**Background**

A maker of small relay modules ships them in plastic tubes. Today people empty the tubes, test each module by hand and refill them. The firm wants a free-standing tube-to-tube test handler: full tubes go in, and tested modules come out sorted into tubes. A builder of special machines will supply four a year. It has its own sawing, milling, turning, sheet-metal and welding shops, and buys in castings, mouldings, printed parts, gears, circuit boards, heat treatment and coatings.

**Goals**

- Test 2,000 modules an hour, and run 10 minutes between operator visits.
- Photograph each module from above and test its four underside contacts. Test a failed module a second time.
- Sort into good and two classes of reject.
- Sell for about 80,000 euros.

**Constraints**

- Module: 15 x 18 x 10 mm, 6 g. Its contacts lie at the corners of a 10 x 13 mm rectangle, with 10 mm along the 15 mm side. Whatever picks modules up is rated for 20 g.
- Tube, in and out: 390 x 20 x 12 mm, 0.5 mm wall, 19 g, 25 modules, one end open and the other closed by an 8 mm plug.
- At most 2,200 mm long, 700 mm deep and 1,700 mm high, so that it rolls through the plant's doors and a standing operator can load it. At most 200 kg. It must stand level on an uneven floor.
- Supply: 200 V single phase, 10 A, at most 1 kW; dry air at 0.5 MPa.
- Indoors, inside the line's fence. A stop button or an open fence door must take away drive power through two channels.
- If air or power fails, modules in tubes and lanes must stay there.
- The line's own tester and operator desk connect by plug.

**Design reasoning**

**What the numbers ask for**

1. **Time per module.** 2,000 an hour is 1.8 s each. A tube lasts 45 s, so tubes must change without stopping the test.

2. **Loads.** A full tube weighs 19 + 25 x 6 = 169 g. Forces on modules are small; a stack of tubes is what loads the drives.

**Getting modules out of a tube**

3. **Store the tubes level and tilt one at a time.** Modules slide out by gravity, so no feeder touches them. The simpler choice is a cassette fixed at 45°. With the same pivot its top corner would stand 1,725 mm high, over the limit, and every open mouth in the stack would want to spill. So the cassette stands level on a deck at 1,100 mm, and an arm tips the lowest tube by 45°.

4. **Cassette height.** It holds 27 tubes, or 675 modules: 20 minutes at the required rate. It stays screwed down and is filled from above.

5. **Pushing out the lowest tube.** It rubs above and below. With friction of 0.3, (26 + 27) x 0.169 x 9.81 x 0.3 = 26 N. A 16 mm cylinder pulling on its 5 mm rod gives 90 N. The blades pass 0.6 mm under the second tube and carry the stack while they are out.

6. **Tilting.** Taking the arm and clamp as 1 kg at 225 mm and the tube at 277 mm, lifting needs 2.7 N m. A 20 mm cylinder pushes 157 N on a lever of at least 55 mm: 8.7 N m. A pilot check valve holds the arm if air fails. A leaf spring's hook shuts the arm's lane until the last 4° of tilt, when the track's nose lifts it.

7. **Bridging the tube change.** The track queues seven modules above its stop. A sensor calls for a new tube with about four left, 7 s of work. The change takes about 2.6 s at the rated speeds.

8. **Joints that cannot catch.** Lanes leave 0.3 mm beside a module and at least 0.7 mm over it. Each floor steps down to the next, by 0.8 mm from arm to track. The lanes of arm, track and output are flared at their entries; the runout below the track is not, so it is set in line at assembly.

**Testing within 1.8 s**

9. **A dial, not one fixed nest.** Loading, testing and unloading at one nest takes about 1.7 s of bare motion. Four nests on a dial let these overlap. The dial turns in 45° steps, so each nest also pauses under the camera between loader and first test. A second test head past the unloader retries failures.

10. **Dial drive.** Taken as a full 360 x 10 mm aluminium disc of 2.7 kg, which covers portholes and nests, inertia is 0.044 kg m². A 45° step in 0.25 s needs 50 rad/s², or 2.2 N m. A 200 W servo of 0.64 N m through 18:1 gives 11.5 N m before losses. The margin is large. The reducer's 45 mm hollow matters more, since vacuum for the nests rises through it.

11. **Holding against the probes.** Four probes push up with 1.6 N. A 10 mm cup in each nest holds 78 mm² x 0.06 MPa = 4.7 N. The nests are black acetal, which insulates. Probes of 2 mm enter 3 mm holes, so heads, reducer and nests are dowelled.

**Sorting and refilling**

12. **A 30° slope.** A shuttle carries each module to one of three lanes. Tubes lie mouth uphill, so full ones do not spill. At 45° the 645 mm deck would end at 460 mm, below the top of the frame's middle rails at 545 mm.

13. **The same cassette again.** Empty tubes come from a second cassette of the same pieces. Full good tubes drop into a bin in the slope; the two reject tubes are changed by hand.

**Where the price decides**

14. **Air for nearly every two-position move.** Pushers, tilt, clamp, lifts, loader and test heads use catalogue cylinders. Two small robot arms could load and unload, but would take a large share of 80,000 euros. The sorter has four stopping places, so it gets an electric slider. The unloader has only two, but its 100 mm traverse is run for every module, so it takes a shorter slider of the same family, with the same driver.

15. **No tooling at four a year.** Plates and blocks are milled from stock, and sheet is laser cut.

**Frame and mass**

16. **60 mm aluminium profile.** A welded frame would need its pads machined afterwards. Profile is sawn to length, and its slots take valves, sockets and brackets anywhere.

17. **Aluminium decks.** They weigh about 41 kg. In steel they would add about 79 kg and break the limit. The level deck is 20 mm thick: even a strip of 90 mm sags only about 0.04 mm over a 450 mm span under the 8 kg dial and drive.

**Making**

- Decks, stands, arms and blocks: 6061, milled, anodised. Inside corners carry cutter radii.
- Tracks and skids: stainless 304, milled, with no coating to wear through.
- Shafts, pins and round posts: C45, turned, then nickelled or painted.
- Bins, cassette bands and the tube cover: laser cut, bent where needed.
- Springs: 301 strip. Nests, pusher blades and probe blocks: acetal.
- Bought: cylinders, slides, ball rails, reducer, servo, cameras, sensors, valves and controls.

**Cables and hoses**

- Air runs in 8 mm mains and 4 mm branches, tied to profiles and stands. The shuttle's hose runs through an energy chain.
- Three sensor boxes feed one junction board. Most other signals go to front-entry terminal strips.

**Assembly and service**

1. Bolt up the frame with its slot nuts, laying the floor in before the top rails, then control panel and valves.
2. Fit the level deck with posts and cheeks, then raised deck, tilt unit, input cassette and incline.
3. Fit and dowel the dial drive, test heads, dial and nests.
4. Set loader and cameras to a nest and dowel the loader's foot.
5. Fit slope, sorter, output cassette and unloader. Pipe, wire and test the stop circuit.

Jams clear through slots in the track cover. Buttons on the check valve first release air trapped in the tilt cylinder.

**Check against the brief**

- **2,000 an hour:** to be tested. The unloader needs 1.07 s of travel. Dial and heads need 0.83 s, leaving 0.97 s for picture, test and settling. A failed module keeps its nest for a second round: if one in eight fails, a nest must come every 1.8 / 1.125 = 1.6 s, which leaves 0.77 s. A trip to the far reject lane takes the sorter 2 x 210 / 400 = 1.05 s and its gate 0.1 s, so 0.45 s of the 1.6 s is left for the module to slide in and out. The buyer must give his tester's time.
- **10 minutes unattended:** to be tested. Input lasts 20 minutes. The full-tube bin holds 16 tubes lying in order, or 12 minutes, but tubes fall as they like; if 14 don't fit, the bin must be deepened. Each reject class has one tube of 25, which lasts 10 minutes only up to 7.5% rejects in that class. Above that it needs a second tube, so the reject rates must be asked for.
- **Picture, two tests, three classes:** provided.
- **Price:** not costed; bought parts and shop hours must be summed before release. Air drives, repeated cassettes and no tooling serve it.
- **20 g pick:** met. An 8 mm cup holds 3 N at 0.06 MPa against 0.2 N.
- **Size:** met, about 1,930 x 580 x 1,543 mm with cables and sockets, against 2,200 x 700 x 1,700 mm. A standing operator can reach the input cassette's rim at 1,501 mm.
- **Mass:** about 170 kg against 200 kg, an estimate; to be weighed.
- **Rolling and levelling:** met on flat ground, with four castors and six levelling feet. The castors' 75 mm wheels leave 14.7 mm under the raised feet. Wheels of 65 mm would leave only 4.7 mm, and a foot could catch on the plant's uneven floor. A door sill needs a ramp. From the height drawn, the feet screw out 15 mm; whether that levels the machine depends on the floor's unevenness, which the buyer must state, with any sills.
- **Supply:** met. The 240 W supply and 200 W servo take 440 W, or 2.2 A, before losses, against 1 kW and 10 A; cylinders are sized at 0.5 MPa.
- **Two-channel stop:** provided for the electric drives by a safety relay, the servo's safe torque off and a contactor, and for the cylinders by a double, monitored dump valve; to be validated. A single dump valve is cheaper, but it can stick and leave the cylinders under pressure. Here either half dumps the air, and a half that sticks keeps the relay from being reset.
- **Modules stay on failure:** met for tubes and lanes, since stop, gate and the arm's hook close by spring and the check valve holds the arm. A module on a nozzle can drop.
- **Plugs for tester and desk:** provided. The desk's plug also brings the fence's door switches to the safety relay.

Weak spots: the lifts have no brakes and can sink 20 mm when air is dumped, the nozzles onto a dial that still coasts. Loader and unloader lifts need rod locks or pilot check valves, which aren't in the model yet. The leaf spring sees about 1 N m on a 26 x 0.8 mm section, or 360 MPa, at every tilt; its fatigue strength at the clamped edge must be worked out for the strip's temper, then its life tested.

design.py (build123d, millimetres) builds the pieces and their assembly, and ends with product, the parts list, where each made piece names the folder of its shop programs. Part 1 of 5:

FILE: design.py
"""Tube-to-tube dial handler: sizes, pieces, build sheet, cables and product."""

import math
from collections import defaultdict, namedtuple
from contextlib import contextmanager
from functools import cache

from build123d import *


UP, DOWN, RIGHT, LEFT, BACK, FRONT = (0, 0, 1), (0, 0, -1), (1, 0, 0), (-1, 0, 0), (0, 1, 0), (0, -1, 0)
BOTH = (-1, 1)
CUT = Mode.SUBTRACT
WORLD, ZERO = Location(), (0, 0, 0)

# ---------------------------------------------------------------- sizes
# The work: moulded parts in shipping tubes
PART_L, PART_W, PART_H = 15, 18, 10
TUBE_L, TUBE_W, TUBE_H, TUBE_WALL, TUBE_R = 390, 20, 12, 0.5, 1
LANE_W, LANE_H, FLARE, FLARE_L = PART_W + 0.3, PART_H + 0.7, 1, 8
SEAT_W = TUBE_W + 0.3
SET_BACK, ENTRY_LEAD, ENTRY_L = 0.5, 2, 5  # each face that a tube's end slides on to stands back and has a lead-in
STACK = 27

# Frame of 60 x 60 profile, slot 8 at 30 pitch for M6 nuts
BEAM, SLOT_AT, SLOT_W, SLOT_LIP, SLOT_DEEP, CORE_D, VOID_HALF = 60, 15, 8, 2, 9, 6.8, 8.5
FRAME_L, FRAME_W, MID_LEG_X = 1540, 480, 740
BASE_Z, MID_Z, TOP_Z = 120, 485, 770
DECK_L, DECK_T = 1040, 20
DECK_Z = TOP_Z + BEAM + DECK_T
FLOOR_Z = BASE_Z + BEAM
RAIL_Y = (BEAM / 2, FRAME_W - BEAM / 2)
INNER_SLOT, OUTER_SLOT = (BEAM - SLOT_AT, FRAME_W - BEAM + SLOT_AT), (SLOT_AT, FRAME_W - SLOT_AT)
BRACKET, BRACKET_W, BRACKET_T, BRACKET_HOLE = 30, 58, 4.5, 20
CASTOR_X, CASTOR_PLATE, CASTOR_HOLES, CASTOR_T, SOCKET_Z = (35, 1475), (-26, 92), (40, 80), 5, 60
MID_FOOT_X, MID_FOOT_IN, FOOT_PLATE_T = 845, 42, 12
FOOT_STEM = (90, 135)  # screwed right in, the feet clear the floor by 14.7 and the castors carry

# Controls and air
FLOOR_T, FLOOR_LAP, FLOOR_NOTCH = 1.5, 28, 105
PANEL_X, PANEL_T, PANEL_Y, PANEL_TOP = 577, 6, 33, 640
PANEL_WAYS, PANEL_WAY_L, PANEL_WAY_W = ((413, 150), (413, 330)), 70, 36
PANEL_FOOT, PANEL_FOOT_W, PANEL_FOOT_H, PANEL_FOOT_T = 50, 24, 90, 10
DUCT_Z, DUCT_PITCH, DUCT_L, DUCT_H, DUCT_DEEP, DUCT_SLOTS = 212, 92, 262, 30, 55, 22
DIN_L, DIN_Z, DIN_Y, STRIP_RAIL_L = 300, (332, 535), 370, 200  # DIN rail 35 x 7.5, EN 60715
STRIP_WAYS, STRIP_PITCH, STRIP_ENTRY = 33, 5.5, (16.5, 14)  # the wires go in from the front
HOOD_X, HOOD_HALF, HOOD_DEEP, HOOD_T, HOOD_FLANGE, HOOD_SLIT = (-22, 208), 96, 122, 2, 18, 11
AMPLIFIER_AT = (368, 405)
BOARD_L, BOARD_W, BOARD_T, BOARD_HOLES, BOARD_AT, BOARD_GAP = 100, 50, 1.6, (45, 20), (270, 570), 8
BOARD_INLET, BOARD_HEADER, BOARD_SOCKETS = (-44, 0), (16, 17), ((-26, -18), (0, -18), (26, -18))
MAINS_AT, MAINS_L, MAINS_W, MAINS_T = (112, 347), 290, 70, 5
VALVE_PLATE_L, VALVE_PLATE_DROP, VALVE_PLATE_T = 280, 145, 3
VALVES, VALVE_PITCH, MANIFOLD_L, MANIFOLD_Z = 12, 16, 230, -32
FRONT_VALVES_X, END_VALVES_Y = 385, 205
STOP_BOX_Z, PANEL_SOCKET_Z, TESTER_SOCKET_Z, AIR_UNIT_Z, INLET_Z, EARTH_LUG_Z = 715, 575, 425, 610, 420, 290  # on the rear legs
DECK_LUG_AT = (660, 150)

# Level deck and raised deck
DECK_SCREWS_X = (95, 420, 690, 950)
DECK_WINDOWS = ((87, 160, 50, 80), (276, 165, 65, 65))
DECK_PORTS = ((460, 290, 60, 70), (595, 305, 44, 44), (470, 185, 40, 40), (935, 160, 50, 44), (745, 420, 50, 36))  # cable ways
PORT_R, PORT_CHAMFER = 7, 2  # chamfered from both sides to spare the cables
RAISED_Z, RAISED_T = 1100, 15
RAISED_X, RAISED_Y = (-190, 445), (80, 360)
POST_D, POSTS = (25, 20), (("Deck post", 30, 105), ("Deck post", 30, 270), ("Slim post", 330, 105), ("Slim post", 330, 235))
POST_SEAT, POST_PLAY = 2.5, 0.2  # each post stands in a recess of either deck
POST_L, VALVE_POST_AT = RAISED_Z - RAISED_T - DECK_Z + 2 * POST_SEAT, (322, 165)
PLATE_T = 15  # the raised and the sloping deck carry the same magazine

# Magazine: x along the tubes, y the way they are pushed, z off the deck
FEED_X, FEED_Y, PUSH = 158, 195, 75
RETREAT, PEN_STROKE = PUSH + 3, 80  # the blades draw back 2.5 past the stack, on screw stops within the cylinder's stroke
FEED = Pos(FEED_X, FEED_Y, RAISED_Z)
LINE_Y = FEED_Y + PUSH  # arm, track, dial and shuttle stand in this line
TUBE_FLOOR = 20
TUBE_TOP = TUBE_FLOOR + TUBE_H
CASSETTE_Z, CASSETTE_TOP, CASSETTE_T, LIP_W, LIP_T = TUBE_TOP + 1, 401, 4, 36, 3
GUIDE_IN, GUIDE_T, GUIDE_HALF = TUBE_L / 2 + 1, 10, TUBE_W / 2 + 0.5
CASSETTE_HALF = GUIDE_IN + GUIDE_T
CASSETTE_FACE = -GUIDE_HALF - CASSETTE_T
WINDOW_Z, WINDOW_H, WINDOW_W, SIGHT_X, SIGHT_W = (62, 349), 130, 100, 125, 40
BAND_Z, BAND_T, BAND_LIP = (142, 274), 1.2, 8
HANDLE_Z, HANDLE_OUT, HANDLE_D = (130, 226), 30, 7
GRIP_HALF, GRIP_Z = 80, 168
SILL_HALF, SILL_T, SILL_H = 152, 10, 15
SEAT_HALF, SEAT_END, LEVEL_Z = 15, 240, 98
SKID_X, SKID_W, SKID_START = 178, 20, -12
SKID_EDGE, SKID_DROP = PUSH + 7, 5
KEEPER_X, KEEPER_W, KEEPER_T, KEEPER_R, KEEPER_ROOT, KEEPER_STUDS = 150, 12, 0.6, 2.5, (13, 26, 31), (6, 20)
KEEPER_NOSE, KEEPER_TAIL, KEEPER_Z, KEEPER_FREE = 50, 30, (34.6, 29.2), 2  # angles of the nose and its tail, its top and bottom, degrees of preload
RAMP_X, RAMP_L, RAMP_Y, RAMP_H, RAMP_RISE = (-90, 90), 24, (84, 106), 24, 40
GUIDE_RAIL_X, GUIDE_RAIL_Y, CARRIAGE_Y, CARRIAGE_H = 100, (-95, 20), -2, 10
RAIL_HOLES = [GUIDE_RAIL_Y[0] + 7.5 + 20 * k for k in range(6)]  # MGN9 ball rail
BAR_HALF, BAR_Y, BAR_T, BAR_EAR = 160, (-25, 20), 12, (150, 200, -65)
BAR_TOP = CARRIAGE_H + BAR_T
BLADE_X, BLADE_W, BLADE_TOP = 140, 40, TUBE_TOP - 0.6  # the blades pass under the second tube
DOG_T, DOG_Y, DOG_LUG, PEN_Z, PEN_NOSE = 12, (0, 20), (-70, -60), -42, -20
STOP_Y, STOP_W, STOP_T, STOP_H = (30, -10 - RETREAT), 30, 10, 9
GUARD_PIN_AT, GUARD_PIN_D, GUARD_PIN_H = (236, -105), 8, 55
CHANNEL_AT, CHANNEL_SIZE, CHANNEL_FOOT, CHANNEL_FOOT_H, SHEET_T = (-128, 215), (74, 134, 443), 16, 25, 1.5
EMPTY_BIN_X, EMPTY_BIN_Y, EMPTY_BIN_Z, BIN_T = (-52, 360), (301, 450), (955, 1050), 1.2

# Tilt arm and incline: x down the track, z off the plate, both from the pivot
PIVOT_X, TILT = 435, 45
PIVOT = Pos(PIVOT_X, LINE_Y, RAISED_Z)
INCLINE = PIVOT * Rot(0, TILT, 0)
ARM_X, ARM_HALF, ARM_T = (-465, 14), 17, 10
ARM_Z = TUBE_FLOOR - ARM_T
MOUTH_X = FEED_X + GUIDE_IN + SET_BACK - PIVOT_X
MOUTH_TOP, MOUTH_ROOF = 37, TUBE_TOP - TUBE_WALL
LEAF_T, LEAF_W, LEAF_R, LEAF_X, LEAF_KNEE, PRONG_L, PRONG_RISE = 0.8, 26, 3.5, -64, 12, 20, 30
LEAF_ROOT, LEAF_LIFT = LEAF_X + 9, 9  # it bends from beside its screws, by so many degrees at most
HOOK_X, HOOK_W, HOOK_Z, HOOK_ROOM, CAM_Z, CAM_R, CAM_L = 2, 10, 26, 2.7, 50, 2, 9  # at full tilt the hook rises 6.5, to 1 over the roof, and swings 1.5 forward
SHAFT_D, SPACER_D, BEARING_D, BEARING_W = 12, 16, 28, 8  # bearing 6001
BLOCK_IN, BLOCK_T, BLOCK_R, BLOCK_TAIL = 32, 16, 22, -70
BEARING_Y = BLOCK_IN + BLOCK_T - BEARING_W
CRANK_R, CRANK_T, PIN_D, TANG_T = 60, 20, 8, 8
CRANK_PIN = (-CRANK_R * math.cos(math.radians(TILT / 2)), -CRANK_R * math.sin(math.radians(TILT / 2)))
RAM_Y, RAM_L, RAM_STROKE = -CRANK_T / 2 + TANG_T / 2, 202, 50
RAM_FOOT_Z = CRANK_PIN[1] - RAM_L
BUFFER_X, BUFFER_AT = -130, (-26, 6.5, -36)
CLAMP_POST_T, CLAMP_POST_TOP, CLAMP_TRAVEL, PAD_H = 10, 134, 18, 10  # the tube stops the clamp 2 short of its stroke
SADDLE_X, SADDLE_H, SADDLE_LEAD = (-18, -6), 7, 3.5
INCLINE_L, INCLINE_Y, INCLINE_T = 220, (-140, 120), 10
CHEEK_Y, CHEEK_T, CHEEK_X = (-135, 103), 12, (10, 143)
TRACK_X, TRACK_FLOOR, COVER_T = (ARM_X[1] + 1.5, 185), TUBE_FLOOR - 0.8, 6
ROOF_LEAD, ROOF_LEAD_L, ENTRY_END = 2.5, 22, 55  # parts pass though the track stands 0.8 high or low
TRACK_TOP = TRACK_FLOOR + LANE_H
ESCAPE_X, STOP_STROKE = (110, 135.5), 5
PLUNGER_D, PLUNGER_L, PLUNGER_PLAY, ROD_END, BOSS_W, BOSS_H = 6, 14, 0.08, -6.5, 18, 21
BRACE_X, BRACE_Y, BRACE_H = (122, 140), -84, 18
RUNOUT_R, RUNOUT_SIDE_T = 25, 3
GROMMETS = ((200, -93), (156, -107), (50, 65))

# Dial
DIAL_X, DIAL_Z, DIAL_D, DIAL_T = 835, 940, 360, 10
DIAL = Pos(DIAL_X, LINE_Y, DECK_Z)
DIAL_TOP = DIAL_Z - DECK_Z
NESTS, NEST_R, NEST_W, NEST_H, POCKET = 4, 152, 50, 14, 4
NEST_PINS, PORT_Z, NEST_LEAD, CUP_D, CUP_SEAT, CUP_STEM = 17, 5.5, 1, 10, 1, 5
PROBES, PROBE_HOLE, PROBE_LEAD = [(i * 5, j * 6.5) for i in BOTH for j in BOTH], 3, 0.8
PORTHOLE_D, PORTHOLE_R = 80, 115
REDUCER_W, REDUCER_H, TABLE_D, TABLE_Z, HOLLOW_D, RATIO = 130, 45, 90, 55, 45, 18
MOTOR_X, MOTOR_W, MOTOR_PILOT, MOTOR_PCD, MOTOR_SHAFT = 62.5, 60, 50, 70, 14  # 60 mm servo flange
SPIGOT_D, UNION_D, TABLE_PCD, DIAL_PCD, UNION_PCD, HOME_R = 60, 36, 74, 76, 49, 100
HEAD_BODY, HEAD_PLATE, HEAD_T, HEAD_STROKE = 38, 6, 9, 25  # test heads under the dial
REDUCER_DOWELS, HEAD_DOWELS, RAM_DOWELS = ([(side * x, side * y) for side in BOTH] for x, y in ((58, -41), (21, 9), (11.5, 8.5)))  # each unit is sold with a pin hole and a slot
WIRE_WAY_W, WIRE_WAY_H, TAIL_Z = 15, 4.5, 2  # the probes' solder tails end in a channel, clear of the ram
PICK_Z = DIAL_Z + NEST_H - POCKET

# Slides: length, width, height of the body, height in all, stroke
Slide = namedtuple("Slide", "length width body height stroke")
LIFT, TRAVERSE, END_PLATE = Slide(66, 32, 14, 22, 20), Slide(100, 44, 17, 26, 50), 8
SLIDER_W, SLIDER_BODY, SLIDER_H, SLIDER_CARRIAGE = 43, 35, 43, 54
LIFT_PLATE_T, LIFT_PLATE_W, NOZZLE_L, NOZZLE_ARM_T = 8, 60, 22, 6
NOZZLE_Z = PICK_Z + PART_H + LIFT.stroke
LIFT_TOP = NOZZLE_Z + NOZZLE_L + NOZZLE_ARM_T + END_PLATE + LIFT.length
LIFT_MID = LIFT_TOP - LIFT.length / 2

# Loader and camera head
PICK_X = DIAL_X - NEST_R - TRAVERSE.stroke
STAND_T, FOOT_T = 12, 10
LOADER_X, LOADER_Y, LOADER_TOP, MAST_Y, MAST_TOP = (610, 670), 356, 1228, 420, 1160
MAST_X = LOADER_X[1] - 20
LOADER_DOWELS, FOOT_DOWEL = ((634, 384), (660, 431)), 6
HEAD_AT = (DIAL_X - NEST_R * math.sqrt(0.5), LINE_Y + NEST_R * math.sqrt(0.5))
HEAD_SIZE, HEAD_Z = (62, 78, 112), 1072

# Unloader
UNLOAD = 100
DROP_X = DIAL_X + NEST_R + UNLOAD
WALL_X, WALL_Y, WALL_WING, WALL_TOP = (935, 1030), 104, (1140, 975), (1072, 1092)
RIB_X, RIB_Y, RIB_TOP = (935, 1008), 52, 1005
UNLOADER_X, UNLOADER_L, UNLOADER_Z = 908, 242, 1076
UNLOADER_DOWELS = ((923, 82), (972, 56))

# Side camera
SIDE = Pos(637, 85, DECK_Z)
STAGE_H, SHOE_T, CAMERA_W, LIGHT_X, LIGHT_L, LIGHT_T = 16, 6, 29, 72, 26, 6
PRISM, SIGHT_Z = 25, PICK_Z + PART_H - 3 - DECK_Z  # two prisms lift its view to the nest that waits before the loader
CAMERA_Z = FOOT_T + STAGE_H + SHOE_T + CAMERA_W / 2

# Slope: x down the slope, z off the plate
SLOPE_X, SLOPE_Z, FALL = 1087, 916, 30
SLOPE = Pos(SLOPE_X, 0, SLOPE_Z) * Rot(0, FALL, 0)
SLOPE_L, SLOPE_HEAD = 645, 42
STORE_X, STORE_Y = 297, 385
STORE = SLOPE * Pos(STORE_X, STORE_Y, 0) * Rot(0, 0, 180)
GOOD_Y, REJECT_Y, REJECT_HALF, REJECT_WALL = STORE_Y - PUSH, (60, 82), TUBE_W / 2 + 0.25, 5
TRUSS_X, TRUSS_Y, TRUSS_T, TRUSS_FOOT_T, TRUSS_FOOT_X = (1173, 1460), 45, 15, 12, (1153, 1478)
TRUSS_Z = MID_Z + BEAM + TRUSS_FOOT_T
TIE_X, TIE_W, TIE_H = (985, 1165), 36, 25
MOUTH_BAR_X, MOUTH_BAR_Y, BAR_H, LID_T = (60, STORE_X - GUIDE_IN), (44, 368), 33, 5
LANE_FLOOR, COVER_Z = TUBE_FLOOR + 1, BAR_H + LID_T  # a part enters its tube with 0.5 under and over it and 0.5 on each side
FENCE_X = (STORE_X + GUIDE_IN + SET_BACK, 517)
COVER_X, COVER_Y = (MOUTH_BAR_X[0], FENCE_X[1]), (240, 355)
BIN_X, BIN_Y, BIN_DEEP, BIN_FLANGE = (99, 537), (97, 192), 60, 15
SORTER_X, SORTER_Y, SORTER_L, SORTER_LEAD = 82, 38, 330, 15
SORTER_Z = -PLATE_T - 1 - SLIDER_W / 2
SHUTTLE_X, SHUTTLE_Z, SHUTTLE_FLOOR, GATE_X, SHUTTLE_POST_T = (-38, 57), 10, LANE_FLOOR + 0.7, 48, 20
LENS_Z, FLAT_LENS_Z, SENSOR_BLOCK_H, FLAT_SENSOR_AT = 25, 6, 20, (-16, 8)
PART_BEAM_X, GAP_BEAM_X, PLUG_BEAM_X, COUNT_X = GATE_X - 10, (SHUTTLE_X[1] + MOUTH_BAR_X[0]) / 2, 480, 145
CHAIN_X, CHAIN_Z, CHAIN_W, CHAIN_T, CHAIN_R, CHAIN_Y = 1058, 592, 28, 18, 46, (116, 200)

# ISO 4762 and ISO 7380 screws: pitch, clearance hole, cap head, counterbore, key
Screw = namedtuple("Screw", "pitch clear head bore key")
SCREWS = {3: Screw(0.5, 3.4, 5.5, 6.5, 2.5), 4: Screw(0.7, 4.5, 7, 8, 3), 5: Screw(0.8, 5.5, 8.5, 10, 4), 6: Screw(1, 6.6, 10, 11, 5), 8: Screw(1.25, 9, 13, 14, 6)}
BUTTONS = {3: (5.7, 1.65), 4: (7.6, 2.2), 6: (10.5, 3.3)}
CLINCH_HOLE, TIGHT = 4.2, 0.02  # for an M3 self-clinching nut; how much smaller a pressed seat is
LENGTHS = (6, 8, 10, 12, 16, 20, 25, 30, 35, 40, 45)


def on_slope(x, z):
    """Where a point of the slope lies in the machine's x and z."""
    c, s = math.cos(math.radians(FALL)), math.sin(math.radians(FALL))
    return SLOPE_X + x * c + z * s, SLOPE_Z - x * s + z * c


def in_slope(x, z):
    """Where a point of the machine lies in the slope's x and z."""
    c, s = math.cos(math.radians(FALL)), math.sin(math.radians(FALL))
    return (x - SLOPE_X) * c - (z - SLOPE_Z) * s, (x - SLOPE_X) * s + (z - SLOPE_Z) * c


def under_slope(x, depth=PLATE_T):
    """The point that lies so deep under the slope's face at the machine's x."""
    return x, SLOPE_Z - (x - SLOPE_X) * math.tan(math.radians(FALL)) - depth / math.cos(math.radians(FALL))


def on_incline(x, z):
    """Where a point of the incline lies, measured level from the pivot."""
    c, s = math.cos(math.radians(TILT)), math.sin(math.radians(TILT))
    return x * c + z * s, z * c - x * s


def ring_of(count, pcd, z, start=0):
    return [(pcd / 2 * math.cos(a), pcd / 2 * math.sin(a), z) for a in (math.radians(start + 360 * k / count) for k in range(count))]


# ---------------------------------------------------------------- sketches and features
def outline(*corners):
    """A closed outline; a corner with a third number is rounded to that radius."""
    turn = sum(a[0] * b[1] - b[0] * a[1] for a, b in zip(corners, corners[1:] + corners[:1]))
    with BuildSketch() as sketch:
        Polygon(*[c[:2] for c in (corners if turn > 0 else corners[::-1])], align=None)
        for x, y, r in (c for c in corners if len(c) == 3):
            fillet(sketch.vertices().sort_by_distance((x, y, 0))[0], r)
    return sketch.sketch


def rect(x0, x1, y0, y1, r=0):
    return outline(*[(x, y, r) if r else (x, y) for x, y in ((x0, y0), (x1, y0), (x1, y1), (x0, y1))])


def disc(d, x=0, y=0, sides=0):
    """A circle, or a polygon of that width across its flats."""
    with BuildSketch() as sketch:
        with Locations((x, y)):
            RegularPolygon(d / 2, sides, major_radius=False) if sides else Circle(d / 2)
    return sketch.sketch


def slot(a, b, width):
    with BuildSketch() as sketch:
        SlotCenterPoint(((a[0] + b[0]) / 2, (a[1] + b[1]) / 2), b, width)
    return sketch.sketch


def lane(x0, x1, y=0):
    """A lane for the parts, flared at its entry."""
    half = [(x0, LANE_W / 2 + FLARE), (x0 + FLARE_L, LANE_W / 2), (x1, LANE_W / 2)]
    return outline(*[(x, y + w) for x, w in half], *[(x, y - w) for x, w in half[::-1]])


def folded(path, t, r):
    """The section of a sheet that lies on the left of a path, bent to the inside radius r at each corner."""
    ways = [(Vector(b) - Vector(a)).normalized() for a, b in zip(path, path[1:])]
    near, far = [], []
    for k, point in enumerate(path):
        a, b = ways[max(k - 1, 0)], ways[min(k, len(ways) - 1)]
        across = Vector(point) + Vector(-a.Y - b.Y, a.X + b.X) * (t / (1 + a.dot(b)))
        turn = a.cross(b).Z
        radii = ((), ()) if abs(turn) < 1e-9 else ((r + t,), (r,)) if turn > 0 else ((r,), (r + t,))
        near.append((*point, *radii[0]))
        far.append((across.X, across.Y, *radii[1]))
    return outline(*near, *far[::-1])


def along_z(sketch, z0, z1, mode=Mode.ADD):
    """Extrudes a sketch in x and y."""
    extrude(Plane.XY.offset(z0) * sketch, amount=z1 - z0, dir=UP, mode=mode)


def along_y(sketch, y0, y1, mode=Mode.ADD):
    """Extrudes a sketch in x and z."""
    extrude(Plane.XZ.offset(-y0) * sketch, amount=y1 - y0, dir=BACK, mode=mode)


def along_x(sketch, x0, x1, mode=Mode.ADD):
    """Extrudes a sketch in y and z."""
    extrude(Plane.YZ.offset(x0) * sketch, amount=x1 - x0, dir=RIGHT, mode=mode)


def turned(*corners, mode=Mode.ADD):
    """Revolves an outline in radius and z."""
    revolve(Plane.XZ * outline(*corners), Axis.Z, mode=mode)


# A hole of a piece: its mouth, the way in, and "clear", "tap", "ream" or "bore". The build sheet lays each pattern out once for all the pieces that share it.
Bore = namedtuple("Bore", "at way kind d depth through pitch sink_d sink", defaults=(0, 0, 0))
HOLES = defaultdict(list)


def pilot_depth(hole):
    """How deep the drill runs, at its full diameter, under a blind thread or dowel seat."""
    return hole.depth + (2 * hole.pitch or 1)


def pilot_d(hole):
    """The drill that goes before the tap or the reamer."""
    return round(hole.d - (hole.pitch or (0.2 if hole.through else 0.1)), 1)


def holes(piece):
    """Cuts the piece's hole patterns, with their counterbores and the pilots of blind threads."""
    patterns, lead = defaultdict(list), 0.02
    for hole in HOLES[piece]:
        mouth = Plane(hole.at, z_dir=hole.way).offset(-lead).location
        patterns[hole.d, hole.depth + lead * hole.through].append(mouth)
        if hole.sink:
            patterns[hole.sink_d, hole.sink].append(mouth)
        if hole.kind in ("tap", "ream") and not hole.through:
            patterns[pilot_d(hole), pilot_depth(hole)].append(mouth)
        if hole.kind == "clear" and not hole.through and hole.d > 5:
            with Locations(mouth * Pos(0, 0, lead + hole.depth)):
                Cone(hole.d / 2, 0, 0.3 * hole.d, align=(Align.CENTER, Align.CENTER, Align.MIN), mode=CUT)  # the drill's point
    for (d, depth), mouths in patterns.items():
        with Locations(*mouths):
            Cylinder(d / 2, lead + depth, align=(Align.CENTER, Align.CENTER, Align.MIN), mode=CUT)


# ---------------------------------------------------------------- frame
def beam_section():
    """The profile's outline and its middle void, as lists of corners."""
    half, lip, floor = BEAM / 2, BEAM / 2 - SLOT_LIP, BEAM / 2 - SLOT_DEEP
    flank = [(SLOT_W / 2, half), (SLOT_W / 2, lip), (8.25, lip), (8.25, lip - 2.6), (3.8, floor)]
    groove = flank + [(-x, y) for x, y in flank[::-1]]
    side = [(half - 1.5, half)] + [(at + x, y) for at in (SLOT_AT, -SLOT_AT) for x, y in groove] + [(1.5 - half, half)]
    arm = [(VOID_HALF, VOID_HALF), (VOID_HALF, 20), (4.5, 24), (4.5, 27.5), (-4.5, 27.5), (-4.5, 24), (-VOID_HALF, 20)]
    quarters = ((1, 0), (0, 1), (-1, 0), (0, -1))
    return [[(x * c - y * s, x * s + y * c) for c, s in quarters for x, y in corners] for corners in (side, arm)]


CORES = [(i * SLOT_AT, j * SLOT_AT) for i in BOTH for j in BOTH]


def beam(length):
    rim, void = beam_section()
    with BuildPart() as part:
        with BuildSketch():
            Polygon(*rim, align=None)
            Polygon(*void, align=None, mode=CUT)
            with Locations(*CORES):
                Circle(CORE_D / 2, mode=CUT)
        extrude(amount=length)
    return part.part


def make_base_rail():
    return beam(FRAME_L)


def make_top_rail():
    return beam(DECK_L)


def make_middle_rail():
    return beam(FRAME_L - MID_LEG_X - 2 * BEAM)


def make_cross_rail():
    return beam(FRAME_W - 2 * BEAM)


def make_leg():
    return beam(TOP_Z - FLOOR_Z)


def make_short_leg():
    return beam(MID_Z + BEAM - FLOOR_Z)


def make_frame_post():
    return beam(TOP_Z - MID_Z - BEAM)


def make_foot_plate():
    with BuildPart() as part:
        along_z(outline((-40, -SLOT_AT - 6, 4), (40, -SLOT_AT - 6, 4), (40, BEAM / 2, 4), (18, MID_FOOT_IN + 20, 6), (-18, MID_FOOT_IN + 20, 6), (-40, BEAM / 2, 4)), -FOOT_PLATE_T, 0)
        holes("Foot plate")
    return part.part


def make_floor_panel():
    x0, x1, y0, y1 = BEAM - FLOOR_LAP, MID_LEG_X + FLOOR_LAP, BEAM - FLOOR_LAP, FRAME_W - BEAM + FLOOR_LAP
    a, b, c, d = FLOOR_NOTCH, MID_LEG_X + BEAM - FLOOR_NOTCH, FLOOR_NOTCH, FRAME_W - FLOOR_NOTCH
    with BuildPart() as part:
        along_z(outline((a, y0), (b, y0), (b, c, 3), (x1, c), (x1, d), (b, d, 3), (b, y1), (a, y1), (a, d, 3), (x0, d), (x0, c), (a, c, 3)), 0, FLOOR_T)
        holes("Floor panel")
    return part.part


def make_control_panel():
    with BuildPart() as part:
        along_x(rect(PANEL_Y, FRAME_W - PANEL_Y, 0, PANEL_TOP - FLOOR_Z - FLOOR_T, 3), 0, PANEL_T)
        for y, z in PANEL_WAYS:
            along_x(slot((y, z - PANEL_WAY_L / 2), (y, z + PANEL_WAY_L / 2), PANEL_WAY_W), 0, PANEL_T, CUT)  # wires pass from side to side
        holes("Control panel")
    return part.part


def make_panel_foot():
    with BuildPart() as part:
        along_y(outline((0, 0), (0, PANEL_FOOT_H), (-PANEL_FOOT_T, PANEL_FOOT_H), (-PANEL_FOOT_T, PANEL_FOOT_T, 5), (-PANEL_FOOT, PANEL_FOOT_T), (-PANEL_FOOT, 0)), -PANEL_FOOT_W / 2, PANEL_FOOT_W / 2)
        holes("Panel foot")
    return part.part


def make_mains_plate():
    with BuildPart() as part:
        along_z(rect(0, MAINS_L, 0, MAINS_W, 3), 0, MAINS_T)
        holes("Mains plate")
    return part.part


def make_mains_hood():
    """It shuts in the 200 V row. Its roof is vented, and the cables leave by a slit too narrow for a finger."""
    (x0, x1), half, deep, t = HOOD_X, HOOD_HALF, HOOD_DEEP, HOOD_T
    with BuildPart() as part:
        along_x(folded([(-half - HOOD_FLANGE, 0), (-half, 0), (-half, deep), (half, deep), (half, 0), (half + HOOD_FLANGE, 0)], t, t), x0 + t, x1 - t)
        along_y(folded([(x0, HOOD_SLIT), (x0, deep), (x1, deep), (x1, 1)], t, t), t - half, half - t)
        with BuildSketch(Plane.XY.offset(deep)):
            with Locations(((x0 + x1) / 2, 0)):
                with GridLocations(12, 100, 16, 2):
                    SlotOverall(50, 3, rotation=90)  # vents
        extrude(amount=t, mode=CUT)
        holes("Mains hood")
    return part.part


def make_valve_plate():
    with BuildPart() as part:
        along_y(rect(-VALVE_PLATE_L / 2, VALVE_PLATE_L / 2, -VALVE_PLATE_DROP, 30, 4), 0, VALVE_PLATE_T)
        along_y(rect(-MANIFOLD_L / 2 + 3, MANIFOLD_L / 2 - 3, MANIFOLD_Z - 11, MANIFOLD_Z + 11, 4), 0, VALVE_PLATE_T, CUT)  # the hoses leave to the back
        holes("Valve plate")
    return part.part


def make_junction_board():
    with BuildPart() as part:
        along_z(rect(-BOARD_L / 2, BOARD_L / 2, -BOARD_W / 2, BOARD_W / 2), 0, BOARD_T)
        holes("Junction board")
    return part.part


# ---------------------------------------------------------------- decks
def post_seats(z0, z1):
    for piece, x, y in POSTS:
        along_z(disc(POST_D[piece == "Slim post"] + POST_PLAY, x, y), z0, z1, CUT)


def make_level_deck():
    with BuildPart() as part:
        along_z(rect(0, DECK_L, 0, FRAME_W, 3), -DECK_T, 0)
        for x, y, length, width in DECK_WINDOWS + DECK_PORTS:
            along_z(rect(x - length / 2, x + length / 2, y - width / 2, y + width / 2, PORT_R), -DECK_T, 0, CUT)
        chamfer([edge for face in part.faces().filter_by(Axis.Z) for wire in face.inner_wires() for edge in wire.edges()], PORT_CHAMFER)
        half = MOTOR_W / 2 + 4
        along_z(rect(DIAL_X + MOTOR_X - half, DIAL_X + MOTOR_X + half, LINE_Y - half, LINE_Y + half, 7), -DECK_T, 0, CUT)  # the servo hangs through
        along_z(disc(UNION_D + 4, DIAL_X, LINE_Y), -DECK_T, 0, CUT)
        post_seats(-POST_SEAT, 0)
        holes("Level deck")
    return part.part


def round_post(piece, d):
    with BuildPart() as part:
        along_z(disc(d), 0, POST_L)
        chamfer(part.edges().filter_by(GeomType.CIRCLE), 0.5)
        holes(piece)
    return part.part


def make_deck_post():
    return round_post("Deck post", POST_D[0])


def make_slim_post():
    return round_post("Slim post", POST_D[1])


def dog_way(x, y, way):
    """The slot in a deck for the pusher's dog; the magazine stands at x, y and pushes that way."""
    ends = sorted(y + way * end for end in (DOG_Y[0] - RETREAT - 4, DOG_Y[1] + 4))
    return rect(x - DOG_T / 2 - 2, x + DOG_T / 2 + 2, *ends, 4.5)


def make_raised_deck():
    (x0, x1), (y0, y1), end, edge = RAISED_X, RAISED_Y, PIVOT_X - 25, EMPTY_BIN_Y[0] - 3
    step, bin0, bin1, crank = LINE_Y + INCLINE_Y[0] - 5, EMPTY_BIN_X[0] - 4, EMPTY_BIN_X[1] + 4, PIVOT_X + CRANK_PIN[0] - 20
    with BuildPart() as part:
        along_z(outline((x0, y0, 3), (x1, y0, 3), (x1, step, 3), (end, step, 7), (end, LINE_Y - 20), (crank, LINE_Y - 20, 7), (crank, LINE_Y + 15, 7), (end, LINE_Y + 15),
                        (end, y1 - 25, 3), (bin1, y1 - 25, 3), (bin1, edge, 7), (bin0, edge, 7), (bin0, y1, 3), (x0, y1, 3)), -RAISED_T, 0)
        along_z(dog_way(FEED_X, FEED_Y, 1), -RAISED_T, 0, CUT)
        post_seats(-RAISED_T, POST_SEAT - RAISED_T)
        holes("Raised deck")
    return part.part


def make_sloping_deck():
    with BuildPart() as part:
        along_z(outline((0, 0, 3), (SLOPE_L, 0, 3), (SLOPE_L, 208, 3), (SLOPE_L - 22, 208, 7), (SLOPE_L - 22, 375, 7), (SLOPE_L, 375, 3), (SLOPE_L, FRAME_W, 3), (SLOPE_HEAD, FRAME_W, 3),
                        (SLOPE_HEAD, 412, 7), (-25, 412, 3), (-25, 345, 3), (SLOPE_HEAD, 345, 7), (SLOPE_HEAD, SORTER_Y, 7), (0, SORTER_Y, 3)), -PLATE_T, 0)
        along_z(rect(BIN_X[0] - 2, BIN_X[1] + 1, BIN_Y[0] - 1, BIN_Y[1] + 1, 5.5), -PLATE_T, 0, CUT)
        along_z(slot((STORE_X - 42, 224), (STORE_X + 42, 224), 12), -PLATE_T, 0, CUT)
        along_z(dog_way(STORE_X, STORE_Y, -1), -PLATE_T, 0, CUT)
        holes("Sloping deck")
    return part.part


def make_slope_truss():
    (x0, x1), window, notch = TRUSS_X, (1240, 1400, 606), (STORE_X - 14, STORE_X + 14)
    with BuildPart() as part:
        along_y(outline((x0, TRUSS_Z), (x1, TRUSS_Z), under_slope(x1), on_slope(notch[1], -PLATE_T), (*on_slope(notch[1], -58), 7), (*on_slope(notch[0], -58), 7), on_slope(notch[0], -PLATE_T), under_slope(x0)), 0, TRUSS_T)
        along_y(outline((window[0], window[2], 8), (window[1], window[2], 8), (*under_slope(window[1], 85), 8), (*under_slope(window[0], 85), 8)), 0, TRUSS_T, CUT)
        holes("Slope truss")
    return part.part


def make_truss_foot():
    half = (TRUSS_FOOT_X[1] - TRUSS_FOOT_X[0]) / 2
    with BuildPart() as part:
        along_z(rect(-half, half, -BEAM / 2 + 5, BEAM / 2, 2), 0, TRUSS_FOOT_T)
        holes("Truss foot")
    return part.part


def make_slope_tie():
    x0, x1 = TIE_X
    knee = SLOPE_X + (under_slope(SLOPE_X)[1] - DECK_Z - TIE_H) / math.tan(math.radians(FALL))
    with BuildPart() as part:
        along_y(outline((x0, DECK_Z), (DECK_L + 10, DECK_Z, 7), (DECK_L + 10, DECK_Z - 15), (x1, DECK_Z - 15), under_slope(x1), (knee, DECK_Z + TIE_H), (x0, DECK_Z + TIE_H)), 0, TIE_W)
        holes("Slope tie")
    return part.part


# ---------------------------------------------------------------- magazines
def make_cassette_plate():
    low, high = WINDOW_Z
    with BuildPart() as part:
        along_y(rect(-CASSETTE_HALF, CASSETTE_HALF, CASSETTE_Z, CASSETTE_TOP), CASSETTE_FACE, -GUIDE_HALF)
        for side in BOTH:
            along_y(slot((side * SIGHT_X, low + SIGHT_W / 2), (side * SIGHT_X, high - SIGHT_W / 2), SIGHT_W), CASSETTE_FACE, -GUIDE_HALF, CUT)
        for z in (low, high - WINDOW_H):
            along_y(rect(-WINDOW_W / 2, WINDOW_W / 2, z, z + WINDOW_H, 12), CASSETTE_FACE, -GUIDE_HALF, CUT)
        holes("Cassette plate")
    return part.part


def end_guide(piece):
    with BuildPart() as part:
        along_x(rect(-GUIDE_HALF, GUIDE_HALF, CASSETTE_Z, CASSETTE_TOP), -GUIDE_T / 2, GUIDE_T / 2)
        holes(piece)
    return part.part


def make_mouth_guide():
    return end_guide("Mouth guide")


def make_plug_guide():
    return end_guide("Plug guide")


def make_cassette_lip():
    half = (CASSETTE_TOP - CASSETTE_Z) / 2
    with BuildPart() as part:
        along_y(rect(-LIP_W, 0, -half, half), 0, LIP_T)
        holes("Cassette lip")
    return part.part


def make_cassette_band():
    low, high = BAND_Z
    with BuildPart() as part:
        along_x(folded([(-BAND_LIP, low), (0, low), (0, high), (-BAND_LIP, high)], BAND_T, BAND_T), -CASSETTE_HALF, CASSETTE_HALF)
        holes("Cassette band")
    return part.part


def make_cassette_sill():
    with BuildPart() as part:
        along_y(rect(-SILL_HALF, SILL_HALF, 0, SILL_H), -SILL_T, 0)
        holes("Cassette sill")
    return part.part


def make_cassette_seat():
    with BuildPart() as part:
        along_z(rect(GUIDE_IN, SEAT_END, -SEAT_HALF, SEAT_HALF, 2), 0, CASSETTE_Z)
        holes("Cassette seat")
    return part.part


def make_feed_skid():
    with BuildPart() as part:
        along_x(rect(SKID_START, PUSH - ARM_HALF - 1, 0, TUBE_FLOOR), -SKID_W / 2, SKID_W / 2)
        holes("Feed skid")
    return part.part


def make_store_skid():
    """A full tube drops off the edge, clear of the keepers, and shoves the one before it on to the bin."""
    end = STORE_Y - BIN_Y[1] - TUBE_W - 3
    with BuildPart() as part:
        along_x(outline((SKID_START, 0), (end, 0), (end, 2), (SKID_EDGE + SKID_DROP, TUBE_FLOOR - SKID_DROP, 6.5), (SKID_EDGE, TUBE_FLOOR), (SKID_START, TUBE_FLOOR)), -SKID_W / 2, SKID_W / 2)
        holes("Store skid")
    return part.part


def make_keeper_spring():
    """Its nose bears on the leading corner of the tube that is being filled, and presses it down on the skids and back on the blades with 2 N."""
    (start, neck, bend), nose, tail, under = KEEPER_ROOT, math.radians(KEEPER_NOSE), math.radians(KEEPER_TAIL), COVER_Z - KEEPER_T
    y, z = PUSH + TUBE_W / 2 - TUBE_R * (1 - math.sin(nose)), TUBE_TOP - TUBE_R * (1 - math.cos(nose))
    knee, tip = ((y + (z - level) / math.tan(nose), level) for level in KEEPER_Z)
    with BuildPart() as part:
        along_z(rect(-KEEPER_STUDS[0] - 5, KEEPER_STUDS[0] + 5, start, neck, 2), under, COVER_Z)
        along_x(folded([(neck, under), (bend, under), knee, tip, (tip[0] + 6 * math.cos(tail), tip[1] + 6 * math.sin(tail))], KEEPER_T, KEEPER_R), -KEEPER_W / 2, KEEPER_W / 2)
        holes("Keeper spring")
    return part.part


def make_tube_ramp():
    """Its ridge stops a full tube within 1 of its place on the arm; the next tube shoves the empty one over it into the bin."""
    (y0, y1), toe = RAMP_Y, TUBE_FLOOR - 1
    crest = y0 + (RAMP_H - toe) / math.tan(math.radians(RAMP_RISE))
    with BuildPart() as part:
        along_x(outline((y0, 0), (y1, 0), (y1, 2), (crest + 1.5, RAMP_H), (crest, RAMP_H), (y0, toe)), -RAMP_L / 2, RAMP_L / 2)
        holes("Tube ramp")
    return part.part


def make_pusher_bar():
    (y0, y1), (a, b, tip) = BAR_Y, BAR_EAR
    half = [(a, y0, 7), (a, tip, 20), (b, tip, 20), (b, SKID_START - 6, 3), (BAR_HALF, SKID_START - 6, 5), (BAR_HALF, y1, 3)]
    with BuildPart() as part:
        along_z(outline(*half, *[(-x, y, r) for x, y, r in half[::-1]]), CARRIAGE_H, BAR_TOP)
        for side in BOTH:
            along_z(disc(16, side * (a + b) / 2, tip + 22), CARRIAGE_H, BAR_TOP, CUT)
        holes("Pusher bar")
    return part.part


def make_pusher_blade():
    with BuildPart() as part:
        along_z(rect(-BLADE_W / 2, BLADE_W / 2, BAR_Y[0], PUSH - TUBE_W / 2, 3), BAR_TOP, BLADE_TOP)
        holes("Pusher blade")
    return part.part


def make_pusher_dog():
    (y0, y1), (a, b), top = DOG_Y, DOG_LUG, -PLATE_T - 2
    with BuildPart() as part:
        along_x(outline((y0, CARRIAGE_H), (y0, top, 3.5), (a, top), (a, PEN_Z - 8), (b, PEN_Z - 8), (b, top - 9, 3.5), (y1, top - 9, 5), (y1, CARRIAGE_H)), -DOG_T / 2, DOG_T / 2)
        holes("Pusher dog")
    return part.part


def make_cylinder_bridge():
    gap, under = DOG_T / 2 + 2, -PLATE_T - 15
    with BuildPart() as part:
        along_y(outline((-23, -PLATE_T), (-23, PEN_Z - 12, 5), (23, PEN_Z - 12, 5), (23, -PLATE_T), (gap, -PLATE_T), (gap, under, 3.5), (-gap, under, 3.5), (-gap, -PLATE_T)), PEN_NOSE - 10, PEN_NOSE)
        holes("Cylinder bridge")
    return part.part


def make_stop_block():
    with BuildPart() as part:
        along_z(rect(-STOP_W / 2, STOP_W / 2, -STOP_T / 2, STOP_T / 2), 0, STOP_H)
        holes("Stop block")
    return part.part


def make_guard_pin():
    r = GUARD_PIN_D / 2
    with BuildPart() as part:
        turned((0, 0), (r - 0.5, 0), (r, 0.5), (r, GUARD_PIN_H - 1), (r - 1, GUARD_PIN_H), (0, GUARD_PIN_H))
        holes("Guard pin")
    return part.part


def make_end_channel():
    wing, web, high = CHANNEL_SIZE
    with BuildPart() as part:
        along_z(folded([(0, web), (0, 0), (wing, 0)], SHEET_T, SHEET_T), 0.5, high)
        fillet(part.edges().group_by(Axis.Z)[-1].sort_by(SortBy.LENGTH)[:2], 5)
        holes("End channel")
    return part.part


def make_channel_foot():
    (wing, web, _), t, w = CHANNEL_SIZE, SHEET_T, CHANNEL_FOOT
    with BuildPart() as part:
        along_z(outline((t, t, 2), (wing, t), (wing, w, 2), (w, w, 8.5), (w, web, 2), (t, web)), 0, CHANNEL_FOOT_H)
        holes("Channel foot")
    return part.part


def make_empty_bin():
    (x0, x1), (y0, y1), (z0, z1), t, hook = EMPTY_BIN_X, EMPTY_BIN_Y, EMPTY_BIN_Z, SHEET_T, RAISED_Z - RAISED_T
    with BuildPart() as part:
        along_x(folded([(y0 - 17, hook - t), (y0, hook - t), (y0, z0), (y1, z0), (y1, z1)], t, t), x0 + 2 * t, x1 - 2 * t)
        along_y(folded([(x0, z1), (x0, z0), (x1, z0), (x1, z1)], t, t), y0 + 2 * t, y1 - 2 * t)
        holes("Empty bin")
    return part.part


# ---------------------------------------------------------------- tilt unit
def bearing_block(piece, y):
    with BuildPart() as part:
        along_y(outline((BLOCK_TAIL, 0), (-BLOCK_R, 0, 3.5), (-BLOCK_R, -BLOCK_R, 12), (BLOCK_R, -BLOCK_R, 12), (BLOCK_R, BLOCK_R, 12), (BLOCK_TAIL, BLOCK_R, 3)), y, y + BLOCK_T)
        holes(piece)
    return part.part


def make_rear_bearing_block():
    return bearing_block("Rear bearing block", BLOCK_IN)


def make_front_bearing_block():
    return bearing_block("Front bearing block", -BLOCK_IN - BLOCK_T)


def make_tilt_shaft():
    with BuildPart() as part:
        along_z(disc(SHAFT_D), -BEARING_Y - BEARING_W, BEARING_Y + BEARING_W)
        chamfer(part.edges().filter_by(GeomType.CIRCLE), 0.5)
        holes("Tilt shaft")
    return part.part


def make_shaft_spacer():
    with BuildPart() as part:
        turned((SHAFT_D / 2 + 0.05, 0), (SPACER_D / 2, 0), (SPACER_D / 2, BEARING_Y - CRANK_T / 2), (SHAFT_D / 2 + 0.05, BEARING_Y - CRANK_T / 2))
    return part.part


def make_tilt_crank():
    (px, pz), half = CRANK_PIN, CRANK_T / 2
    bevel = BUFFER_AT[0] / math.cos(math.radians(TILT))  # the tail's face meets the stop bolt squarely at full tilt
    with BuildPart() as part:
        along_y(outline((px - 9, ARM_Z), (px - 9, pz - 9, 8), (px + 9, pz - 9, 8), (px + 18, -14, 4.5), (-10, -14, 4.5), (-10, bevel + 10, 2), (10, bevel - 10, 1), (10, ARM_Z)), -half, half)
        along_y(outline((px - 20, pz + 16), (px + 17, pz + 16, 4.5), (px + 17, pz - 20), (px - 20, pz - 20)), -half + TANG_T - 0.1, half, CUT)
        holes("Tilt crank")
    return part.part


def make_tilt_arm():
    with BuildPart() as part:
        along_z(rect(*ARM_X, -ARM_HALF, ARM_HALF), ARM_Z, TUBE_FLOOR)
        for x in (FEED_X + side * BLADE_X - PIVOT_X for side in BOTH):
            along_z(rect(x - BLADE_W / 2 - 4, x + BLADE_W / 2 + 4, -2 * ARM_HALF, 1 - TUBE_W / 2, 5.5), ARM_Z, TUBE_FLOOR, CUT)  # the arm swings past the blades
        for x in (FEED_X + ramp - PIVOT_X for ramp in RAMP_X):
            along_z(rect(x - RAMP_L / 2 - 6, x + RAMP_L / 2 + 6, RAMP_Y[0] - PUSH - 1, 2 * ARM_HALF, 5.5), ARM_Z, TUBE_FLOOR, CUT)  # and past the ramps
        holes("Tilt arm")
    return part.part


def make_mouth_cover():
    with BuildPart() as part:
        along_z(outline((MOUTH_X + ENTRY_LEAD, -ARM_HALF), (ARM_X[1], -ARM_HALF), (ARM_X[1], ARM_HALF), (MOUTH_X, ARM_HALF), (MOUTH_X, ENTRY_L - ARM_HALF)), TUBE_FLOOR, MOUTH_TOP)
        along_z(lane(MOUTH_X, ARM_X[1]), TUBE_FLOOR, MOUTH_ROOF, CUT)
        along_z(rect(HOOK_X - 7, HOOK_X + LEAF_T + HOOK_ROOM, -HOOK_W / 2 - 3, HOOK_W / 2 + 3, 2.5), MOUTH_ROOF, MOUTH_TOP, CUT)  # the hook swings free in this window
        holes("Mouth cover")
    return part.part


def make_mouth_spring():
    """Its square hook holds the parts in the arm until the track's entry lifts it by its two prongs."""
    half, root, rise = LEAF_W / 2, HOOK_X - LEAF_R - 2, math.radians(PRONG_RISE)
    prong = [(root, MOUTH_TOP), (LEAF_KNEE, MOUTH_TOP), (LEAF_KNEE + PRONG_L * math.cos(rise), MOUTH_TOP + PRONG_L * math.sin(rise))]
    with BuildPart() as part:
        along_z(rect(LEAF_X, root, -half, half), MOUTH_TOP, MOUTH_TOP + LEAF_T)
        along_y(folded([(root, MOUTH_TOP), (HOOK_X, MOUTH_TOP), (HOOK_X, HOOK_Z)], LEAF_T, LEAF_R), -HOOK_W / 2, HOOK_W / 2)
        for side in BOTH:
            along_y(folded(prong, LEAF_T, LEAF_R), *sorted((side * (HOOK_W / 2 + 1), side * half)))
        holes("Mouth spring")
    return part.part


def make_clamp_post():
    with BuildPart() as part:
        along_x(rect(-ARM_HALF, ARM_HALF, MOUTH_TOP, CLAMP_POST_TOP), 0, CLAMP_POST_T)
        holes("Clamp post")
    return part.part


def make_clamp_pad():
    """Its saddle centres the tube's mouth before the lane as it comes down."""
    half, seat = LIFT.width / 2, SEAT_W / 2
    with BuildPart() as part:
        along_z(rect(SADDLE_X[0], 8, -half, half), 0, PAD_H)
        for side in BOTH:
            flank = [(seat, 0), (seat, SADDLE_LEAD - SADDLE_H), (seat + SADDLE_LEAD, -SADDLE_H), (half, -SADDLE_H), (half, 0)]
            along_x(outline(*[(side * y, z) for y, z in flank]), *SADDLE_X)
        holes("Clamp pad")
    return part.part


def make_ram_foot():
    high = RAISED_Z + RAM_FOOT_Z - DECK_Z
    with BuildPart() as part:
        along_z(rect(-25, 25, -TANG_T, TANG_T), -high, 8 - high)
        for side in BOTH:
            along_z(rect(-10, 10, *sorted((side * (TANG_T / 2 + 0.1), side * TANG_T))), 8 - high, 9)
        holes("Ram foot")
    return part.part


PIN_HEAD = (12, 2.5)
PIN_GROOVE = (2 * TANG_T + 0.2, 0.75, 6)  # from the head, wide, across: DIN 6799 size 6


def make_clevis_pin():
    r, (at, wide, d), (head, high) = PIN_D / 2 - 0.02, PIN_GROOVE, PIN_HEAD
    with BuildPart() as part:
        turned((0, -high), (head / 2, -high), (head / 2, 0), (r, 0), (r, at), (d / 2, at), (d / 2, at + wide), (r, at + wide), (r, at + 2.5), (r - 0.5, at + 3), (0, at + 3))
    return part.part


def make_buffer_block():
    x, y, z = BUFFER_AT
    with BuildPart() as part:
        along_x(outline((y - 8, z - 9, 3), (y + 52, z - 9, 3), (y + 52, -RAISED_T), (y + 13, -RAISED_T), (y + 13, z + 8, 3.5), (y - 8, z + 8, 3)), x - 16, x - 4)
        holes("Buffer block")
    return part.part


def make_valve_post():
    with BuildPart() as part:
        along_y(rect(0, 55, 0, 180), 0, STAND_T)
        holes("Valve post")
    return part.part


# ---------------------------------------------------------------- incline
def make_incline_plate():
    (y0, y1), gap = INCLINE_Y, BLOCK_IN + BLOCK_T + 8
    with BuildPart() as part:
        along_z(outline((0, y0, 3), (INCLINE_L, y0, 3), (INCLINE_L, y1, 3), (0, y1, 3), (0, gap, 3), (BLOCK_R + 12, gap, 7), (BLOCK_R + 12, -gap, 7), (0, -gap, 3)), -INCLINE_T, 0)
        holes("Incline plate")
    return part.part


def incline_cheek(piece):
    (x0, x1), deck = CHEEK_X, DECK_Z - RAISED_Z
    under = INCLINE_T / math.cos(math.radians(TILT))
    with BuildPart() as part:
        along_y(outline((x0, deck), (x1, deck), (x1, -x1 - under), (x0, -x0 - under)), 0, CHEEK_T)
        along_y(slot((x0 + 35, deck + 70), (x0 + 35, deck + 130), 26), 0, CHEEK_T, CUT)
        holes(piece)
    return part.part


def make_front_cheek():
    return incline_cheek("Front cheek")


def make_rear_cheek():
    return incline_cheek("Rear cheek")


def make_feed_track():
    with BuildPart() as part:
        along_z(rect(*TRACK_X, -ARM_HALF, ARM_HALF), 0, TRACK_TOP)
        along_z(lane(*TRACK_X), TRACK_FLOOR, TRACK_TOP, CUT)
        holes("Feed track")
    return part.part


def make_track_entry():
    """Its round nose lifts the mouth spring, which lets the parts go in the tilt's last 4 degrees; its underside leads them under the roof."""
    x, top = TRACK_X[0], TRACK_TOP + COVER_T
    with BuildPart() as part:
        along_y(outline((x, TRACK_TOP + ROOF_LEAD), (x + ROOF_LEAD_L, TRACK_TOP), (ENTRY_END, TRACK_TOP), (ENTRY_END, top), (x + ROOF_LEAD_L, top, 5.5), (x + CAM_L, CAM_Z, CAM_R), (x, CAM_Z, CAM_R)), -ARM_HALF, ARM_HALF)
        holes("Track entry")
    return part.part


def plunger_boss(x, z):
    """It guides a stop's plunger, so that the parts' blow does not reach the cylinder's rod."""
    along_z(rect(x - BOSS_W / 2, x + BOSS_W / 2, -BOSS_W / 2, BOSS_W / 2, 3), z, z + BOSS_H)

def make_track_cover():
    with BuildPart() as part:
        along_z(rect(ENTRY_END + 0.5, TRACK_X[1], -ARM_HALF, ARM_HALF), TRACK_TOP, TRACK_TOP + COVER_T)
        plunger_boss(ESCAPE_X[1], TRACK_TOP)
        for x0, x1 in ((65, 92), (156, 175)):
            along_z(slot((x0, 0), (x1, 0), 8), TRACK_TOP, TRACK_TOP + COVER_T, CUT)  # jams are cleared through these
        holes("Track cover")
    return part.part


def make_stop_plunger():
    r = (PLUNGER_D - PLUNGER_PLAY) / 2
    with BuildPart() as part:
        turned((0, -PLUNGER_L), (r - 0.5, -PLUNGER_L), (r, 0.5 - PLUNGER_L), (r, -0.3), (r - 0.3, 0), (0, 0))
        holes("Stop plunger")
    return part.part


def make_track_brace():
    with BuildPart() as part:
        along_z(rect(*BRACE_X, BRACE_Y, -ARM_HALF, 2), 0, BRACE_H)
        holes("Track brace")
    return part.part


def runout_lines():
    """The runout's floor from the track's end to the stop, and its underside, level from the pivot."""
    floor, stop = PICK_Z - RAISED_Z, PICK_X - PIVOT_X + PART_L / 2
    knee = sum(on_incline(0, TRACK_FLOOR - 0.2)) - floor
    base = floor - 12
    return [on_incline(TRACK_X[1], TRACK_FLOOR - 0.2), (knee, floor, RUNOUT_R), (stop, floor)], [(stop + 8, base), (-base, base), on_incline(TRACK_X[1], 0)]


def runout_wall():
    (_, (knee, floor, _), (stop, _)), under = runout_lines()
    return outline(on_incline(TRACK_X[1], TRACK_FLOOR + 7), (knee + 3, floor + 7, RUNOUT_R - 7), (stop + 8, floor + 7), *under)


def make_runout():
    floor, under = runout_lines()
    stop, z = floor[-1]
    with BuildPart() as part:
        along_y(runout_wall(), LANE_W / 2, ARM_HALF)
        along_y(outline(*floor[:-1], (stop + 8, z), *under), -LANE_W / 2, LANE_W / 2)
        holes("Runout")
    return part.part


def make_runout_side():
    with BuildPart() as part:
        along_y(runout_wall(), -LANE_W / 2 - RUNOUT_SIDE_T, -LANE_W / 2)
        holes("Runout side")
    return part.part


# ---------------------------------------------------------------- dial
def make_dial():
    with BuildPart() as part:
        with BuildSketch(Plane.XY.offset(-DIAL_T)):
            Circle(DIAL_D / 2)
            with PolarLocations(PORTHOLE_R, NESTS, start_angle=180 / NESTS):
                Circle(PORTHOLE_D / 2, mode=CUT)
            with PolarLocations(NEST_R, NESTS):
                Circle(11, mode=CUT)  # the probes rise through these
        extrude(amount=DIAL_T)
        holes("Dial")
    return part.part


ADAPTER_H = DIAL_TOP - DIAL_T - TABLE_Z
ADAPTER = ((UNION_D / 2 + 1, -4), (HOLLOW_D / 2 - 0.52, -4), (HOLLOW_D / 2 - 0.02, -3.5), (HOLLOW_D / 2 - 0.02, 0), (TABLE_D / 2, 0), (TABLE_D / 2, ADAPTER_H), (SPIGOT_D / 2 - 0.02, ADAPTER_H),
           (SPIGOT_D / 2 - 0.02, ADAPTER_H + DIAL_T - 0.5), (SPIGOT_D / 2 - 0.52, ADAPTER_H + DIAL_T), (UNION_D / 2 + 1, ADAPTER_H + DIAL_T))


def make_dial_adapter():
    with BuildPart() as part:
        turned(*ADAPTER)
        holes("Dial adapter")
    return part.part


POCKET_HALF = (PART_L / 2 + 0.15, LANE_W / 2)


def make_nest():
    (x, y), floor = POCKET_HALF, NEST_H - POCKET
    with BuildPart() as part:
        along_z(rect(-NEST_W / 2, NEST_W / 2, -NEST_W / 2, NEST_W / 2, 3), 0, NEST_H)
        extrude(Plane((0, 0, NEST_H), RIGHT, DOWN) * rect(-x - NEST_LEAD, x + NEST_LEAD, -y - NEST_LEAD, y + NEST_LEAD, NEST_LEAD + 1), amount=NEST_LEAD, taper=45, mode=CUT)  # lead-in
        along_z(rect(-x, x, -y, y), floor, NEST_H, CUT)
        along_z(disc(CUP_D + 1), floor - CUP_SEAT, floor, CUT)  # the cup's 78 mm2 at 0.06 MPa hold 4.7 N against the probes' 1.6 N
        with Locations(*PROBES):
            Cone(PROBE_HOLE / 2 + PROBE_LEAD, PROBE_HOLE / 2, PROBE_LEAD, align=(Align.CENTER, Align.CENTER, Align.MIN), mode=CUT)  # lead-ins for the probes
        for i in BOTH:
            for j in BOTH:
                along_z(disc(5, i * (x - 1), j * (y - 1)), floor, NEST_H, CUT)  # reliefs for the part's corners
        holes("Nest")
    return part.part


def make_probe_block():
    with BuildPart() as part:
        along_z(rect(-16, 16, -13, 13, 2), 0, HEAD_T)
        along_y(rect(-WIRE_WAY_W / 2, WIRE_WAY_W / 2, 0, WIRE_WAY_H), -13, 13, CUT)
        holes("Probe block")
    return part.part


UNION_PIN_R, UNION_PIN_D, UNION_FLOAT = 14, 5, 1


def make_union_stay():
    """The union hangs on its rotor; this slot only keeps its stator from turning."""
    with BuildPart() as part:
        along_z(rect(-25, 25, -42, 42, 5), -5, 0)
        along_z(disc(15), -5, 0, CUT)
        along_z(slot((0, 0), (UNION_PIN_R + UNION_FLOAT, 0), UNION_PIN_D + 0.4), -5, 0, CUT)
        holes("Union stay")
    return part.part


def sensor_stand(piece, high):
    with BuildPart() as part:
        along_y(outline((-34, 0), (34, 0), (34, 8), (16, 8, 4.5), (16, high), (-16, high), (-16, 8, 4.5), (-34, 8)), -8, 8)
        holes(piece)
    return part.part


HOME_STAND_H, NEST_STAND_H = DIAL_TOP - DIAL_T - 22, PICK_Z + PART_H - 2 - LENS_Z - DECK_Z


def make_home_stand():
    return sensor_stand("Home stand", HOME_STAND_H)


def make_sensor_stand():
    return sensor_stand("Sensor stand", NEST_STAND_H)


# ---------------------------------------------------------------- loader, unloader, cameras
def dowel_slot(first, second, d=FOOT_DOWEL, z0=0, z1=FOOT_T):
    """The second dowel of a pair stands in a slot that points at the first."""
    way = (Vector(second) - Vector(first)).normalized() * d / 6
    along_z(slot(tuple(Vector(second) - way)[:2], tuple(Vector(second) + way)[:2], d + 0.02), z0, z1, CUT)


def make_loader_foot():
    with BuildPart() as part:
        along_z(rect(LOADER_X[0] - 12, LOADER_X[1] + 25, LOADER_Y - 22, MAST_Y + 20, 4), 0, FOOT_T)
        dowel_slot(*LOADER_DOWELS)
        holes("Loader foot")
    return part.part
